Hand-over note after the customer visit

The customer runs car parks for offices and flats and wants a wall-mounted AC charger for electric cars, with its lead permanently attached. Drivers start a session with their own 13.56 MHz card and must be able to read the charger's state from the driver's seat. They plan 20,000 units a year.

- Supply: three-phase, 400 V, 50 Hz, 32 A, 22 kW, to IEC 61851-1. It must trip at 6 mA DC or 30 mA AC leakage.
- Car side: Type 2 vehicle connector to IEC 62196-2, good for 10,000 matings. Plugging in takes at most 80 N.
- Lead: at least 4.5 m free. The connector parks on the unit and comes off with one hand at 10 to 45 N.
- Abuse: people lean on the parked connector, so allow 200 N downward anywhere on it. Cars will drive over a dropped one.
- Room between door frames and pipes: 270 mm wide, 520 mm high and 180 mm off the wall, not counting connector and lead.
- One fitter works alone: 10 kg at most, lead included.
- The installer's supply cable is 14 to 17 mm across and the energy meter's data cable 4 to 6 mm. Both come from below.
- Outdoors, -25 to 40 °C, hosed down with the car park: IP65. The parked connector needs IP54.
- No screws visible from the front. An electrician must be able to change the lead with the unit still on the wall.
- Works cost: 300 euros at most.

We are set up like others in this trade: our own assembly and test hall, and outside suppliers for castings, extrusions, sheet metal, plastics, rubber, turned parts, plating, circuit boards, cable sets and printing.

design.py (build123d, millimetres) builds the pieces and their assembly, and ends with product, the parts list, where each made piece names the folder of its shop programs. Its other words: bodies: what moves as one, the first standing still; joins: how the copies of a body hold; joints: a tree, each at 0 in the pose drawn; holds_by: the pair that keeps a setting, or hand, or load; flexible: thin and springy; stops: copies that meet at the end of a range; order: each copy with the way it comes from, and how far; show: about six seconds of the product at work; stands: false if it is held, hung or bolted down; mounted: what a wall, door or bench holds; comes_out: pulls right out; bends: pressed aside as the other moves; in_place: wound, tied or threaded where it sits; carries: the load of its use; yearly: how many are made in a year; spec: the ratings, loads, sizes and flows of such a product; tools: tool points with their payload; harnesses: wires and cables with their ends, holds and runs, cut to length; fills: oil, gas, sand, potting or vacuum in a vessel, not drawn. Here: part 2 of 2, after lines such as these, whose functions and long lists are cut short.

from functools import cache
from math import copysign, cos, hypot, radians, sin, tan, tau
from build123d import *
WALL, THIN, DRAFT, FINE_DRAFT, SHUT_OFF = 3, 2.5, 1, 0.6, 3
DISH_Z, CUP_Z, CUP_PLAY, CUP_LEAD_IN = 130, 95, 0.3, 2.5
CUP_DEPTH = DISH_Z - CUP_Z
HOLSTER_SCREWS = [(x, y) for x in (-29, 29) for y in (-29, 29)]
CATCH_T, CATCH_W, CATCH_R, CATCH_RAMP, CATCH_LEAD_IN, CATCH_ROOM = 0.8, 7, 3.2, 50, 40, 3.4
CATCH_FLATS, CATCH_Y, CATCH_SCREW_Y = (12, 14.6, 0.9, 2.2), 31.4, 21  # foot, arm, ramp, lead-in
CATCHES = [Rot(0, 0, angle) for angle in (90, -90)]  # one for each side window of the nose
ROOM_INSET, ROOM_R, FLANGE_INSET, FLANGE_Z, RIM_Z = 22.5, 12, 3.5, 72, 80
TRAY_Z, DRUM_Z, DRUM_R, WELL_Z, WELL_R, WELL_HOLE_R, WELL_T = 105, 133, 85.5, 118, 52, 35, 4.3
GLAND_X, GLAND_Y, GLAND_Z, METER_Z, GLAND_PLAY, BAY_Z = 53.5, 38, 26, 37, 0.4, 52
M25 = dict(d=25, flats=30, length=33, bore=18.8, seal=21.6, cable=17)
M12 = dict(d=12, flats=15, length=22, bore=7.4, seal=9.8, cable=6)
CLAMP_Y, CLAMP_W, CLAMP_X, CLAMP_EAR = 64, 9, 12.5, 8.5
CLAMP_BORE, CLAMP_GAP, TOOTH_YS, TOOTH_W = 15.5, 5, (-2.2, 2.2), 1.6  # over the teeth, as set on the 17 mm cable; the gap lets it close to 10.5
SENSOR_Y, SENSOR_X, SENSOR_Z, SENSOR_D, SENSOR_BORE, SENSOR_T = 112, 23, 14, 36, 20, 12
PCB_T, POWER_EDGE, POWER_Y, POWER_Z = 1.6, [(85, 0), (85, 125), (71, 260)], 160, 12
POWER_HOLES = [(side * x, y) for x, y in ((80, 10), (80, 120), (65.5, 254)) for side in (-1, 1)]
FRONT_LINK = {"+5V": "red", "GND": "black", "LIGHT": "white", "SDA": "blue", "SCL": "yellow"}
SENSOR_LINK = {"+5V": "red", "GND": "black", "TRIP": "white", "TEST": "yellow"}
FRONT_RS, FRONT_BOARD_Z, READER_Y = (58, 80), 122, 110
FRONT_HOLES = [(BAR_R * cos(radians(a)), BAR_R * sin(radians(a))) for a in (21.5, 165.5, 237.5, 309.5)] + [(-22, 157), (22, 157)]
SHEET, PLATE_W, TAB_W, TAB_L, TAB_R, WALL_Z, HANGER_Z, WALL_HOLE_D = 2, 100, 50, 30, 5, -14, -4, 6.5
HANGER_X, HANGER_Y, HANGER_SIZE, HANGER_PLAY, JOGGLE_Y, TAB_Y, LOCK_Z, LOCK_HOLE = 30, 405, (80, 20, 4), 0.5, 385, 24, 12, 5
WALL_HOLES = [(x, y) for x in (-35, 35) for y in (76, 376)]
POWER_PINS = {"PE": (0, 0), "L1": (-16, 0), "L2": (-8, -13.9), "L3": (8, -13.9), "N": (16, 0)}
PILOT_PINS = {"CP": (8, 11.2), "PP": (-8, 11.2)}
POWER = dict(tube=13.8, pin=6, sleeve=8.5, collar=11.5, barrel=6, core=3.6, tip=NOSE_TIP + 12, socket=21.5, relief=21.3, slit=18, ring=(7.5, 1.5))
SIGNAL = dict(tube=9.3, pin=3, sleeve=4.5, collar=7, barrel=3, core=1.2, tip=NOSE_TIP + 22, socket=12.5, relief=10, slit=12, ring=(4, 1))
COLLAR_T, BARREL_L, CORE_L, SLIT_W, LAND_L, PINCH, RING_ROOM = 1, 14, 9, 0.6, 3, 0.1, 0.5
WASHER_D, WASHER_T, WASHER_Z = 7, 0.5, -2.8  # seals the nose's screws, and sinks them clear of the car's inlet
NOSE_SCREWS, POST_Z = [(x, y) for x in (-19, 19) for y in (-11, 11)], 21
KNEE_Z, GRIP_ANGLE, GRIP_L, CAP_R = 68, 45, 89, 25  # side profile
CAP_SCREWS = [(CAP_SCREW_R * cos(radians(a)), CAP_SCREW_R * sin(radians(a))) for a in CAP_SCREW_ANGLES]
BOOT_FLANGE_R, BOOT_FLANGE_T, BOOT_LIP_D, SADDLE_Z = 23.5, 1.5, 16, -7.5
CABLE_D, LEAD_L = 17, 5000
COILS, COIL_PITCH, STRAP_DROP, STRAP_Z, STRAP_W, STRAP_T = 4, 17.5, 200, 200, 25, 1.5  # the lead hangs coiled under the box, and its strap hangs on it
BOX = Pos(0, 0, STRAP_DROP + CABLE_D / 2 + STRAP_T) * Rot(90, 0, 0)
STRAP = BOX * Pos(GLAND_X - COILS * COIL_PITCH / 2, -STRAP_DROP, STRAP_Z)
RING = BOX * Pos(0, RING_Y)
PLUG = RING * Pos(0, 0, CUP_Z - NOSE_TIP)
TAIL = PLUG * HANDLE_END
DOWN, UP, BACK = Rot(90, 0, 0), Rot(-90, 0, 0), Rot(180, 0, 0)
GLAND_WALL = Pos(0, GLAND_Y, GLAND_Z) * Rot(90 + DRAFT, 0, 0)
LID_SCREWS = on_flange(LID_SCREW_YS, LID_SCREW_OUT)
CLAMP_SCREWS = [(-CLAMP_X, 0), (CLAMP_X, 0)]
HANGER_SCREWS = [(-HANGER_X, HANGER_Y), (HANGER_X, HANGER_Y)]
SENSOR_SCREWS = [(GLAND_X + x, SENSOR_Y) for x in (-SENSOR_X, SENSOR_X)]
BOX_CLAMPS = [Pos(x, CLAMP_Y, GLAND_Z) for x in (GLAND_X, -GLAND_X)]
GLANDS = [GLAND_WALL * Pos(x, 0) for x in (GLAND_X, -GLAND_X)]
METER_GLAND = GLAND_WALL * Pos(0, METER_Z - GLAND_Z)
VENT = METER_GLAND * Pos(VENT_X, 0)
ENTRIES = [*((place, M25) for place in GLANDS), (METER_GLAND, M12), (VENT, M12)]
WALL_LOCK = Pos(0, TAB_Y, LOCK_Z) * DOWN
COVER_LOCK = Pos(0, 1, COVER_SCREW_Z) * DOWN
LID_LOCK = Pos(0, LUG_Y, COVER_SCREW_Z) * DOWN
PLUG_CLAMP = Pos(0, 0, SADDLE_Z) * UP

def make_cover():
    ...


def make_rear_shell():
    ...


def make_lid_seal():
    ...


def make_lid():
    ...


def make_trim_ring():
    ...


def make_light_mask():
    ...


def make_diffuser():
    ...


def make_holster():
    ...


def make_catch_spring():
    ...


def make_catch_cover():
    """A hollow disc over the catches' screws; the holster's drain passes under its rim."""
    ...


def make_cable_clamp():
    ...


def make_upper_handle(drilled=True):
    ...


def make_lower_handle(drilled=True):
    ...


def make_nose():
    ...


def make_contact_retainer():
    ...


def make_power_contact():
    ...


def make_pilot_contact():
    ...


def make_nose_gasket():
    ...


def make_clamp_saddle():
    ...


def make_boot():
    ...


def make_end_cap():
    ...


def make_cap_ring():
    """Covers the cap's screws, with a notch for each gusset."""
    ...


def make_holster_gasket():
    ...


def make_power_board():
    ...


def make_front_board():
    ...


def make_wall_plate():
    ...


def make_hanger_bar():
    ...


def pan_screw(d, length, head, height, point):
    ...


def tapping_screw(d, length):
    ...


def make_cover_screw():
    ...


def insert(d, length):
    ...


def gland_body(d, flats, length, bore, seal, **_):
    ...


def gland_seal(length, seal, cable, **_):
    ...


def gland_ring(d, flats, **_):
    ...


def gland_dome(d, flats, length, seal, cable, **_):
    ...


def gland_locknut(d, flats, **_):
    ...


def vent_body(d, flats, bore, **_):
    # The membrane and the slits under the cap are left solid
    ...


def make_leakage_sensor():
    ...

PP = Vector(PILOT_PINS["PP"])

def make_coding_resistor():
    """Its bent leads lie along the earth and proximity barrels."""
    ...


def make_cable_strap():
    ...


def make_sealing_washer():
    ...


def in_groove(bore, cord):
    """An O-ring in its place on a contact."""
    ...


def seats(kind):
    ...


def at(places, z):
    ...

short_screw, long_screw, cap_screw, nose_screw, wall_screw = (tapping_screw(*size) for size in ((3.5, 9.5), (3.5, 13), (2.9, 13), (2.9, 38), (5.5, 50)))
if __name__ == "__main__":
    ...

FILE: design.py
    m4_screw, m4_insert, clamp, power_contact, pilot_contact = pan_screw(4, 10, 8, 3.1, 0.5), insert(4, 8), make_cable_clamp(), make_power_contact(), make_pilot_contact()
    clamps = [BOX * c for c in BOX_CLAMPS] + [TAIL * PLUG_CLAMP]
    assembly = Compound(children=[
        BOX * make_rear_shell(),  # Rear shell-1
        BOX * make_lid(),  # Lid-1
        BOX * Pos(0, 0, FLANGE_Z + WALL) * make_lid_seal(),  # Lid seal-1
        BOX * make_cover(),  # Cover-1
        RING * make_trim_ring(),  # Trim ring-1
        RING * make_light_mask(),  # Light mask-1
        RING * make_diffuser(),  # Diffuser-1
        RING * make_holster(),  # Holster-1
        RING * Pos(0, 0, WELL_Z) * make_holster_gasket(),  # Holster gasket-1
        *[RING * c * Pos(0, 0, CUP_Z - 1) * make_catch_spring() for c in CATCHES],  # Catch spring
        RING * make_catch_cover(),  # Catch cover-1
        RING * Pos(0, 0, FRONT_BOARD_Z - PCB_T) * make_front_board(),  # Front board-1
        BOX * Pos(0, POWER_Y, POWER_Z) * make_power_board(),  # Power board-1
        BOX * Pos(GLAND_X, SENSOR_Y, GLAND_Z) * make_leakage_sensor(),  # Leakage sensor-1
        BOX * make_wall_plate(),  # Wall plate-1
        BOX * Pos(0, HANGER_Y, HANGER_Z - SHEET) * make_hanger_bar(),  # Hanger bar-1
        *[c * clamp for c in clamps],  # Cable clamp
        *[BOX * g * gland_body(**M25) for g in GLANDS],  # Gland body
        *[BOX * g * gland_ring(**M25) for g in GLANDS],  # Gland ring
        *[BOX * g * gland_seal(**M25) for g in GLANDS],  # Gland seal
        *[BOX * g * gland_dome(**M25) for g in GLANDS],  # Gland dome
        *[BOX * g * gland_locknut(**M25) for g in GLANDS],  # Gland locknut
        BOX * METER_GLAND * gland_body(**M12),  # Meter gland body-1
        BOX * METER_GLAND * gland_ring(**M12),  # Meter gland ring-1
        BOX * METER_GLAND * gland_seal(**M12),  # Meter gland seal-1
        BOX * METER_GLAND * gland_dome(**M12),  # Meter gland dome-1
        BOX * METER_GLAND * gland_locknut(**M12),  # Meter gland locknut-1
        BOX * VENT * vent_body(**M12),  # Vent body-1
        BOX * VENT * gland_ring(**M12),  # Vent ring-1
        BOX * VENT * gland_locknut(**M12),  # Vent locknut-1
        PLUG * make_upper_handle(),  # Upper handle-1
        PLUG * make_lower_handle(),  # Lower handle-1
        PLUG * make_nose(),  # Nose-1
        PLUG * make_nose_gasket(),  # Nose gasket-1
        PLUG * make_contact_retainer(),  # Contact retainer-1
        *[p * power_contact for p in seats(POWER)],  # Power contact
        *[p * pilot_contact for p in seats(SIGNAL)],  # Pilot contact
        *[p * in_groove(*POWER["ring"]) for p in seats(POWER)],  # Power O-ring
        *[p * in_groove(*SIGNAL["ring"]) for p in seats(SIGNAL)],  # Pilot O-ring
        PLUG * Plane((0, 0, BARREL_L - 4), x_dir=PP).location * make_coding_resistor(),  # Coding resistor-1
        TAIL * make_clamp_saddle(),  # Clamp saddle-1
        TAIL * make_boot(),  # Boot-1
        TAIL * make_end_cap(),  # End cap-1
        TAIL * make_cap_ring(),  # Cap ring-1
        *[TAIL * p * cap_screw for p in at(CAP_SCREWS, WALL)],  # Cap screw
        *[PLUG * p * BACK * make_sealing_washer() for p in at(NOSE_SCREWS, WASHER_Z)],  # Sealing washer
        *[PLUG * p * BACK * nose_screw for p in at(NOSE_SCREWS, WASHER_Z - WASHER_T)],  # Nose screw
        *[c * p * tapping_screw(3.5, 19) for c in clamps for p in at(CLAMP_SCREWS, CLAMP_EAR)],  # Clamp screw
        *[BOX * p * long_screw for p in at(SENSOR_SCREWS, SENSOR_Z + WALL)],  # Sensor screw
        *[BOX * p * BACK * long_screw for p in at(HANGER_SCREWS, HANGER_Z - SHEET)],  # Hanger screw
        *[BOX * Pos(0, POWER_Y) * p * short_screw for p in at(POWER_HOLES, POWER_Z + PCB_T)],  # Power board screw
        *[RING * p * BACK * short_screw for p in at(FRONT_HOLES, FRONT_BOARD_Z - PCB_T)],  # Front board screw
        *[RING * p * BACK * long_screw for p in at(HOLSTER_SCREWS, WELL_Z - WELL_T)],  # Holster screw
        *[RING * c * Pos(0, CATCH_SCREW_Y, CUP_Z - 1 + CATCH_T) * tapping_screw(2.9, 9.5) for c in CATCHES],  # Catch screw
        *[BOX * p * m4_insert for p in at(LID_SCREWS, RIM_Z)],  # Lid insert
        *[BOX * p * m4_screw for p in at(LID_SCREWS, RIM_Z + WALL)],  # Lid screw
        BOX * WALL_LOCK * m4_insert,  # Lock insert-1
        BOX * WALL_LOCK * Pos(0, 0, SHEET) * m4_screw,  # Lock screw-1
        BOX * LID_LOCK * insert(3, 4),  # Cover insert-1
        BOX * COVER_LOCK * make_cover_screw(),  # Cover screw-1
        STRAP * make_cable_strap(),  # Cable strap-1
        *[BOX * p * wall_screw for p in at(WALL_HOLES, WALL_Z + SHEET)],  # Wall screw
    ])


# Product

def point(frame, *xyz):
    return list((frame * Pos(*xyz)).position)


def way(frame, *xyz):
    return list((frame * Pos(*xyz)).position - frame.position)


def copies(name, last, first=1):
    return [f"{name}-{k}" for k in range(first, last + 1)]


def put(names, direction, travel):
    return {"put": [names] if isinstance(names, str) else names, "from": direction, "travel": travel}


def thread(d, male, z0, z1):
    return {"male": male, "d": d, "pitch": 1.5, "from": [0, 0, z0], "to": [0, 0, z1]}


def gland(name, cables, d, length, **_):
    unit = {"bought": f"cable gland M{d} x 1.5, cable {cables} mm, nylon, IP68", "material": "pa6", "finish": "black plastic"}
    rubber = {**unit, "material": "rubber", "finish": "black rubber"}
    return {f"{name} body": {**unit, "threads": [thread(d, True, 0, -9), thread(d, True, 6, length - 10)]}, f"{name} seal": rubber, f"{name} ring": rubber,
            f"{name} dome": {**unit, "threads": [thread(d, False, 7, length - 8)]}, f"{name} locknut": {**unit, "threads": [thread(d, False, -WALL, -9)]}}


def vent(d, **_):
    unit = {"bought": f"membrane vent M{d} x 1.5, 2 l/min at 70 mbar, nylon, IP68", "material": "pa6", "finish": "black plastic"}
    return {"Vent body": {**unit, "threads": [thread(d, True, 0, -9)]}, "Vent ring": {**unit, "material": "rubber", "finish": "black rubber"},
            "Vent locknut": {**unit, "threads": [thread(d, False, -WALL, -9)]}}


def glands(part):
    return [*copies(f"Gland {part}", 2), f"Meter gland {part}-1"]


def fittings(part):
    return [*glands(part), f"Vent {part}-1"]


def hold(copy, frame):
    return {"by": copy, "at": point(frame, 0, 0, 0), "along": way(frame, 0, 0, 1)}


FRONT, REAR, ABOVE, BELOW, TAILWARD = [0, -1, 0], [0, 1, 0], [0, 0, 1], [0, 0, -1], way(TAIL, 0, 0, 1)
GLAND_OUT, GLAND_IN = way(BOX * GLAND_WALL, 0, 0, 1), way(BOX * GLAND_WALL, 0, 0, -1)
BLACK, GREY, STEEL, NYLON = "#262727 plastic", "#404041 plastic", "galvanised steel S250GD", "PA6-GF30 V0"
MADE = {
    "Rear shell": ("PC V0", BLACK), "Lid": ("PC V0", BLACK), "Lid seal": ("silicone", "grey rubber"), "Cover": ("PC V0", "#ecedec plastic"),
    "Trim ring": ("PC", "#cdd1d4 plastic"), "Light mask": ("PC", BLACK), "Diffuser": ("PC", "#6ec5d3 translucent plastic"), "Holster": ("PC V0", BLACK),
    "Holster gasket": ("silicone", "grey rubber"), "Front board": ("FR4", "green"), "Power board": ("FR4", "green"),
    "Wall plate": (STEEL, "zinc steel"), "Hanger bar": (STEEL, "zinc steel"), "Cable clamp": (NYLON, GREY), "Upper handle": ("PC V0", GREY), "Lower handle": ("PC V0", GREY),
    "Nose": (NYLON, GREY), "Nose gasket": ("silicone", "black rubber"), "Contact retainer": (NYLON, BLACK), "Power contact": ("phosphor bronze", "silver"),
    "Pilot contact": ("phosphor bronze", "silver"), "Clamp saddle": (NYLON, GREY), "Boot": ("rubber EPDM", "#38383a rubber"), "End cap": ("PC V0", GREY),
    "Catch cover": ("PC V0", BLACK), "Cap ring": ("PC V0", GREY)}
STANDARD = {
    "Nose screw": "TAPPING 2.9x38", "Catch screw": "TAPPING 2.9x9.5", "Clamp screw": "TAPPING 3.5x19", "Sensor screw": "TAPPING 3.5x13", "Hanger screw": "TAPPING 3.5x13",
    "Power board screw": "TAPPING 3.5x9.5", "Front board screw": "TAPPING 3.5x9.5", "Holster screw": "TAPPING 3.5x13", "Wall screw": "TAPPING 5.5x50",
    "Lid screw": "ISO7045 M4x10", "Lock screw": "ISO7045 M4x10", "Cover screw": "ISO10642 M3x8"}
SOCKETS = [(kind, k + 1) for kind, pins in (("Power", POWER_PINS), ("Pilot", PILOT_PINS)) for k in range(len(pins))]

# Wiring
CORES = {"N": "blue", "L1": "brown", "L2": "black", "L3": "grey", "PE": "green-yellow"}
OUTLETS = {"L3": "out.1", "L2": "out.2", "L1": "out.3", "N": "out.4", "PE": "earth.1"}
SWITCHED = {net: net if net == "PE" else f"{net}_OUT" for net in CORES}
LOAD = {net: 32 * net.startswith("L") for net in CORES}  # three cores at most are loaded: N carries 32 A only when a phase is idle
JACKET_L, PLUG_JACKET_L, BOOT_GRIP_Z = 16, 28, 19  # jacket left on beyond a clamp
BITE_Y = CLAMP_Y + TOOTH_YS[1]
STRIP_Y, STRIP_Z = BITE_Y + JACKET_L, SADDLE_Z - PLUG_JACKET_L
PLUG_CORE_L, RELIEF_OUT = 115, 13  # the cores let the saddle stand so far out of the handle
GLAND_L, GLAND_GRIP, METER_GRIP = M25["length"], M25["length"] - 8, M12["length"] - 8
MAINS, BOX_READY = {"amps": 57, "mm2": 10}, "Sensor screw-1"
in_box = lambda x, y, z=GLAND_Z: point(BOX, x, y, z)
LEGS = (330, 430)
COIL_L = (LEAD_L - sum(LEGS)) / COILS
PASSES = [BOX * Pos(GLAND_X - k * COIL_PITCH, -STRAP_DROP, STRAP_Z) for k in range(COILS + 1)]
coil = lambda start, r=COIL_L / tau: [point(start * Pos(-COIL_PITCH * a / 360, -r) * Rot(a, 0, 0), 0, r, 0) for a in range(45, 360, 45)]
terminal = lambda ref, **rating: {"board": "Power board-1", "ref": ref, "out": BELOW, "after": BOX_READY, **rating}
barrel = lambda copy, seat: {"on": copy, "by": "ferrule", "at": point(seat, 0, 0, BARREL_L), "out": FRONT}

charging_lead = {
    "name": "Charging lead", "after": "Upper handle-1",
    "ends": {"out": terminal("J2", **MAINS), "earth": terminal("J3", **MAINS), "pilot": terminal("J4"),
             "near": {"by": "strip", "at": in_box(GLAND_X, STRIP_Y), "along": ABOVE},
             "far": {"by": "strip", "at": point(TAIL, 0, 0, STRIP_Z), "along": way(TAIL, 0, 0, -1), "body": "connector"},
             **{net: barrel(f"Power contact-{k}", seat) for k, (net, seat) in enumerate(zip(POWER_PINS, seats(POWER)), 1)}, "CP": barrel("Pilot contact-1", seats(SIGNAL)[0])},
    "holds": {"clamp": hold("Cable clamp-1", BOX * Pos(GLAND_X, BITE_Y, GLAND_Z) * DOWN), "gland": {**hold("Gland seal-1", BOX * GLANDS[0] * Pos(0, 0, GLAND_GRIP)), "after": BOX_READY},
              **{f"strap {k}": hold("Cable strap-1", place) for k, place in enumerate(PASSES)},
              "boot": hold("Boot-1", TAIL * Pos(0, 0, BOOT_GRIP_Z)), "relief": hold("Cable clamp-3", TAIL * Pos(0, 0, SADDLE_Z))},
    "runs": [["near", 78, in_box(GLAND_X, SENSOR_Y), "out"], ["near", 95, in_box(26, SENSOR_Y), "earth"], ["near", 105, in_box(18, SENSOR_Y - 6), "pilot"],
             ["near", JACKET_L, "clamp", BITE_Y - GLAND_Y + GLAND_GRIP, "gland", LEGS[0], "strap 0"],
             *[[f"strap {k}", COIL_L, *coil(PASSES[k]), f"strap {k + 1}"] for k in range(COILS)],
             [f"strap {COILS}", LEGS[1], "boot", BOOT_GRIP_Z - SADDLE_Z, "relief", PLUG_JACKET_L, "far"],
             *[["far", round(PLUG_CORE_L + y / 3), point(PLUG, x / 2, y / 2 + 4, KNEE_Z), net] for net, (x, y) in {**POWER_PINS, "CP": PILOT_PINS["CP"]}.items()]],
    "wires": [*[[SWITCHED[net], *ends, f"6 mm2 {colour}", LOAD[net]] for net, colour in CORES.items() for ends in ((OUTLETS[net], f"near.{net}"), (f"far.{net}", f"{net}.1"))],
              ["CP", "pilot.2", "near.CP", "0.5 mm2 white", 0.012], ["CP", "far.CP", "CP.1", "0.5 mm2 white", 0.012]],
    "cables": [{"kind": "5x6 black TPU charging cable", "d": CABLE_D, "from": "near", "to": "far",
                "cores": [*[[SWITCHED[net], net, net, colour, LOAD[net]] for net, colour in CORES.items()], ["CP", "CP", "CP", "white 0.5 mm2", 0.012]]}]}
supply_cable = {  # the installer's cable, drawn to the gland's mouth; it is really wired on the wall, with the lid off again
    "name": "Supply cable", "after": BOX_READY,
    "ends": {"in": terminal("J1", **MAINS), "near": {"by": "strip", "at": in_box(-GLAND_X, STRIP_Y), "along": ABOVE},
             "grid": {"by": "open", "at": point(BOX * GLANDS[1], 0, 0, GLAND_L), "out": GLAND_IN}},
    "holds": {"clamp": hold("Cable clamp-2", BOX * Pos(-GLAND_X, BITE_Y, GLAND_Z) * DOWN)},
    "runs": [["grid", BITE_Y - GLAND_Y + GLAND_L, "clamp", JACKET_L, "near"], ["near", 78, "in"]],
    "wires": [[net, f"near.{net}", f"in.{k}", f"6 mm2 {colour}", LOAD[net]] for k, (net, colour) in enumerate(CORES.items(), 1)],
    "cables": [{"kind": "5x6 black mains cable", "d": CABLE_D, "from": "grid", "to": "near", "cores": [[net, net, net, colour, LOAD[net]] for net, colour in CORES.items()]}]}
meter_cable = {  # the installer's RS485 pair, drawn to the gland's mouth; where there is no meter the gland keeps its blanking pin
    "name": "Meter cable", "after": BOX_READY,
    "ends": {"port": terminal("J8"), "meter": {"by": "open", "at": point(BOX * METER_GLAND, 0, 0, M12["length"]), "out": GLAND_IN}},
    "holds": {"gland": hold("Meter gland seal-1", BOX * METER_GLAND * Pos(0, 0, METER_GRIP))},
    "runs": [["meter", M12["length"] - METER_GRIP, "gland", 140, "port"]],
    "cables": [{"kind": "2x0.5 screened cable", "d": M12["cable"], "from": "meter", "to": "port", "cores": [["METER_A", "A", "1", "white", 0.05], ["METER_B", "B", "2", "brown", 0.05]]}]}
sensor_leads = {
    "name": "Sensor leads", "after": BOX_READY,
    "ends": {"sensor": {"on": "Leakage sensor-1", "by": "lead", "at": in_box(GLAND_X, SENSOR_Y, GLAND_Z + SENSOR_D / 2 + 2), "out": FRONT, "row": [1, 0, 0], "pitch": 2},
             "board": {"board": "Power board-1", "ref": "J5"}},
    "runs": [{"via": ["sensor", 125, in_box(25, 140, 65), "board"], "cover": "sleeve"}],
    "wires": [[net, f"sensor.{k}", f"board.{k}", f"AWG26 {colour}", 0.03] for k, (net, colour) in enumerate(SENSOR_LINK.items(), 1)]}
front_harness = {
    "name": "Front harness", "after": "Lid seal-1",
    "ends": {"main": {"board": "Power board-1", "ref": "J6"}, "front": {"board": "Front board-1", "ref": "J1"}},
    "holds": {"pad": {"by": "tape", "on": "Lid-1", "at": in_box(45, 280, TRAY_Z - WALL - 2.3), "along": BELOW}},  # keeps it off the mains terminals
    "runs": [{"via": ["main", 200, in_box(50, 385, 75), "pad", 115, in_box(20, 230, 80), "front"], "cover": "sleeve"}],
    "wires": [[net, f"main.{k}", f"front.{k}", f"AWG24 {colour}", 1.25 if k < 3 else 0.01] for k, (net, colour) in enumerate(FRONT_LINK.items(), 1)]}

product = {
    "name": "Wall-mounted AC vehicle charger, 22 kW, tethered Type 2",
    "yearly": 20000,
    "pieces": {
        **{name: {"folder": name.lower().replace(" ", "_"), "material": material, "finish": finish} for name, (material, finish) in MADE.items()},
        "Catch spring": {"folder": "catch_spring", "material": "stainless spring steel 301", "finish": "stainless steel", "flexible": True},
        **{name: {"bought": size, "finish": "stainless steel"} for name, size in STANDARD.items()},
        "Power O-ring": {"bought": "ORING 7.5x1.5"}, "Pilot O-ring": {"bought": "ORING 4x1"}, "Sealing washer": {"bought": "NYLON M3"},  # the O-rings are silicone
        "Cap screw": {"bought": "TAPPING 2.9x13", "finish": "black"},
        "Lid insert": {"bought": "INSERT M4x8"}, "Lock insert": {"bought": "INSERT M4x8"}, "Cover insert": {"bought": "INSERT M3x4"},
        **gland("Gland", "13 to 18", **M25), **gland("Meter gland", "3 to 6.5", **M12), **vent(**M12),
        "Leakage sensor": {"bought": "residual current sensor 6 mA DC / 30 mA AC, 5 V, window 20, with leads", "material": "PBT-GF30 V0", "finish": "black plastic", "grams": 35},
        "Cable strap": {"bought": "hook-and-loop cable strap 25 x 300", "material": "fabric", "finish": "black fabric", "grams": 5},
        "Coding resistor": {"bought": "metal film resistor 220 ohm 0.6 W", "material": "ceramic", "finish": "blue paint", "grams": 0.2}},
    "bodies": {"box": ["Rear shell-1"],
               "connector": ["Upper handle-1", "Lower handle-1", "Nose-1", "Nose gasket-1", "Contact retainer-1", "Coding resistor-1", *copies("Sealing washer", 4),
                             *[f"{kind} {piece}-{k}" for kind, k in SOCKETS for piece in ("contact", "O-ring")],
                             "Clamp saddle-1", "Cable clamp-3", *copies("Clamp screw", 6, 5), "Boot-1", "End cap-1", "Cap ring-1", *copies("Cap screw", 3), *copies("Nose screw", 4)]},
    "joins": [*[[name, "Rear shell-1", "press"] for name in copies("Lid insert", 8) + ["Lock insert-1"]], ["Cover insert-1", "Lid-1", "press"],  # knurled and set hot
              ["Cover-1", "Rear shell-1", "snap"], ["Trim ring-1", "Cover-1", "snap"], ["Diffuser-1", "Lid-1", "glue"], ["Light mask-1", "Lid-1", "glue"],
              ["Catch cover-1", "Holster-1", "glue"], ["Cap ring-1", "End cap-1", "glue"],
              ["Lower handle-1", "Upper handle-1", "glue"],  # in the lap; nose and cap are screwed to both shells
              ["Coding resistor-1", "Power contact-1", "solder"], ["Coding resistor-1", "Pilot contact-2", "solder"]],
    "joints": [{"name": "unplug", "type": "slide", "on": "box", "moves": "connector", "at": point(RING, 0, 0, CUP_Z), "axis": FRONT, "range": [0, CUP_DEPTH], "comes_out": True,
                "holds_by": ["Catch spring-1", "Nose-1"]}],  # out of the cup, and with the strap undone, the hand carries it as far as the lead reaches
    "stops": [{"joint": "unplug", "at": 0, "between": ["Nose-1", "Holster-1"]}],
    "bends": [[catch, "Nose-1"] for catch in copies("Catch spring", 2)],
    "harnesses": [charging_lead, supply_cable, meter_cable, sensor_leads, front_harness],
    "order": [
        {"group": "connector", "steps": [
            # Cap ring, cap, boot, saddle, handle and gasket are first threaded on the lead, and the retainer on its cores; the contacts are crimped in the open
            *[{"group": f"{kind} {k}", "steps": [{"put": [f"{kind} contact-{k}"]}, put(f"{kind} O-ring-{k}", REAR, 30)]} for kind, k in SOCKETS],
            {"group": "handle", "steps": [{"put": ["Upper handle-1"]}, put("Lower handle-1", BELOW, 100)]},
            {"group": "relief", "steps": [{"put": ["Clamp saddle-1"]}, put("Cable clamp-3", way(TAIL, 0, 1, 0), 30), put(copies("Clamp screw", 6, 5), way(TAIL, 0, 1, 0), 40)]},
            {"put": ["Nose-1"]}, *[put(f"@{kind} {k}", FRONT, 40) for kind, k in SOCKETS], put("Contact retainer-1", FRONT, 25), put("Coding resistor-1", FRONT, 20),
            put("Nose gasket-1", FRONT, 30), put("@handle", FRONT, 30), put(copies("Sealing washer", 4), REAR, 40), put(copies("Nose screw", 4), REAR, 80),
            put("@relief", TAILWARD, RELIEF_OUT),  # clamped just outside the tail, with the cores drawn straight; they bow into the knee as it goes home
            put("Boot-1", TAILWARD, 10), put("End cap-1", TAILWARD, 30), put(copies("Cap screw", 3), TAILWARD, 40), put("Cap ring-1", TAILWARD, 30)]},
        {"group": "lid", "steps": [
            {"put": ["Lid-1"]}, put("Cover insert-1", BELOW, 10), put("Diffuser-1", FRONT, 15), put("Light mask-1", FRONT, 15), put("Holster gasket-1", FRONT, 30),
            put("Holster-1", FRONT, 70), put(copies("Holster screw", 4), REAR, 50), put(copies("Catch spring", 2), FRONT, 55), put(copies("Catch screw", 2), FRONT, 65), put("Catch cover-1", FRONT, 55),
            put("Front board-1", REAR, 50), put(copies("Front board screw", 6), REAR, 55)]},
        {"group": "cover", "steps": [{"put": ["Cover-1"]}, put("Trim ring-1", FRONT, 15)]},
        {"group": "mount", "steps": [{"put": ["Wall plate-1"]}, put(copies("Wall screw", 4), FRONT, 60)]},
        {"put": ["Rear shell-1"]}, put(copies("Lid insert", 8), FRONT, 15), put("Lock insert-1", BELOW, 35), put("Hanger bar-1", REAR, 15), put(copies("Hanger screw", 2), REAR, 25),
        put(fittings("ring"), GLAND_OUT, 45), put(fittings("body"), GLAND_OUT, 45), put(glands("seal"), GLAND_OUT, 30), put(glands("dome"), GLAND_OUT, 30),  # domes are tightened once the cables are in
        {"put": fittings("locknut"), "path": [way(BOX * GLAND_WALL, 0, 0, -8), way(BOX, 0, 0, RIM_Z)]},
        put("Power board-1", FRONT, 75), put(copies("Power board screw", 6), FRONT, 80), put("Leakage sensor-1", FRONT, 80), put(copies("Sensor screw", 2), FRONT, 80),
        put(copies("Cable clamp", 2), FRONT, 60), put(copies("Clamp screw", 4), FRONT, 70), put("Lid seal-1", FRONT, 15), put("@lid", FRONT, 20), put(copies("Lid screw", 8), FRONT, 75),
        {"put": ["@mount"], "path": [[0, 0, -20], [0, 40, 0]]}, put("Lock screw-1", BELOW, 35),
        put("@cover", FRONT, 85), put("Cover screw-1", BELOW, 15), put("@connector", FRONT, 55), {"put": ["Cable strap-1"], "in_place": "tied"}],
    "show": [{"light": True, "seconds": 1}, {"move": {"unplug": CUP_DEPTH}, "seconds": 2}, {"light": True, "seconds": 1}, {"move": {"unplug": 0}, "seconds": 2}],
    "carries": [{"on": ["Upper handle-1"], "newtons": 250}],  # a hand's full force on the parked connector
    "fills": [{"in": "Upper handle-1", "of": "polyurethane potting", "litres": 0.19}],  # poured in at the tail before the saddle goes home: it seals crimps and seam, and backs the shells under a wheel
    "stands": False,
    "mounted": ["Wall plate-1", *copies("Wall screw", 4)],  # the screws go into 8 mm wall plugs
    "spec": {"volts": 400, "amps": 32, "hz": 50, "watts": 22000, "ka": 3, "bil_kv": 4, "watts_lost": 19, "cooling": "AN", "ip": "IP65",  # fault current behind a 40 A breaker; the parked connector is IP54
             "mates": [["Nose-1", "type 2 female"], *[["Rear shell-1", f"gland hole M{size['d']}", point(BOX * place, 0, 0, 0), GLAND_OUT] for place, size in ENTRIES]],
             "swap": {"pull": FRONT, "grip": "Upper handle-1", "release": "detent", "live": False, "tools": False}},
}
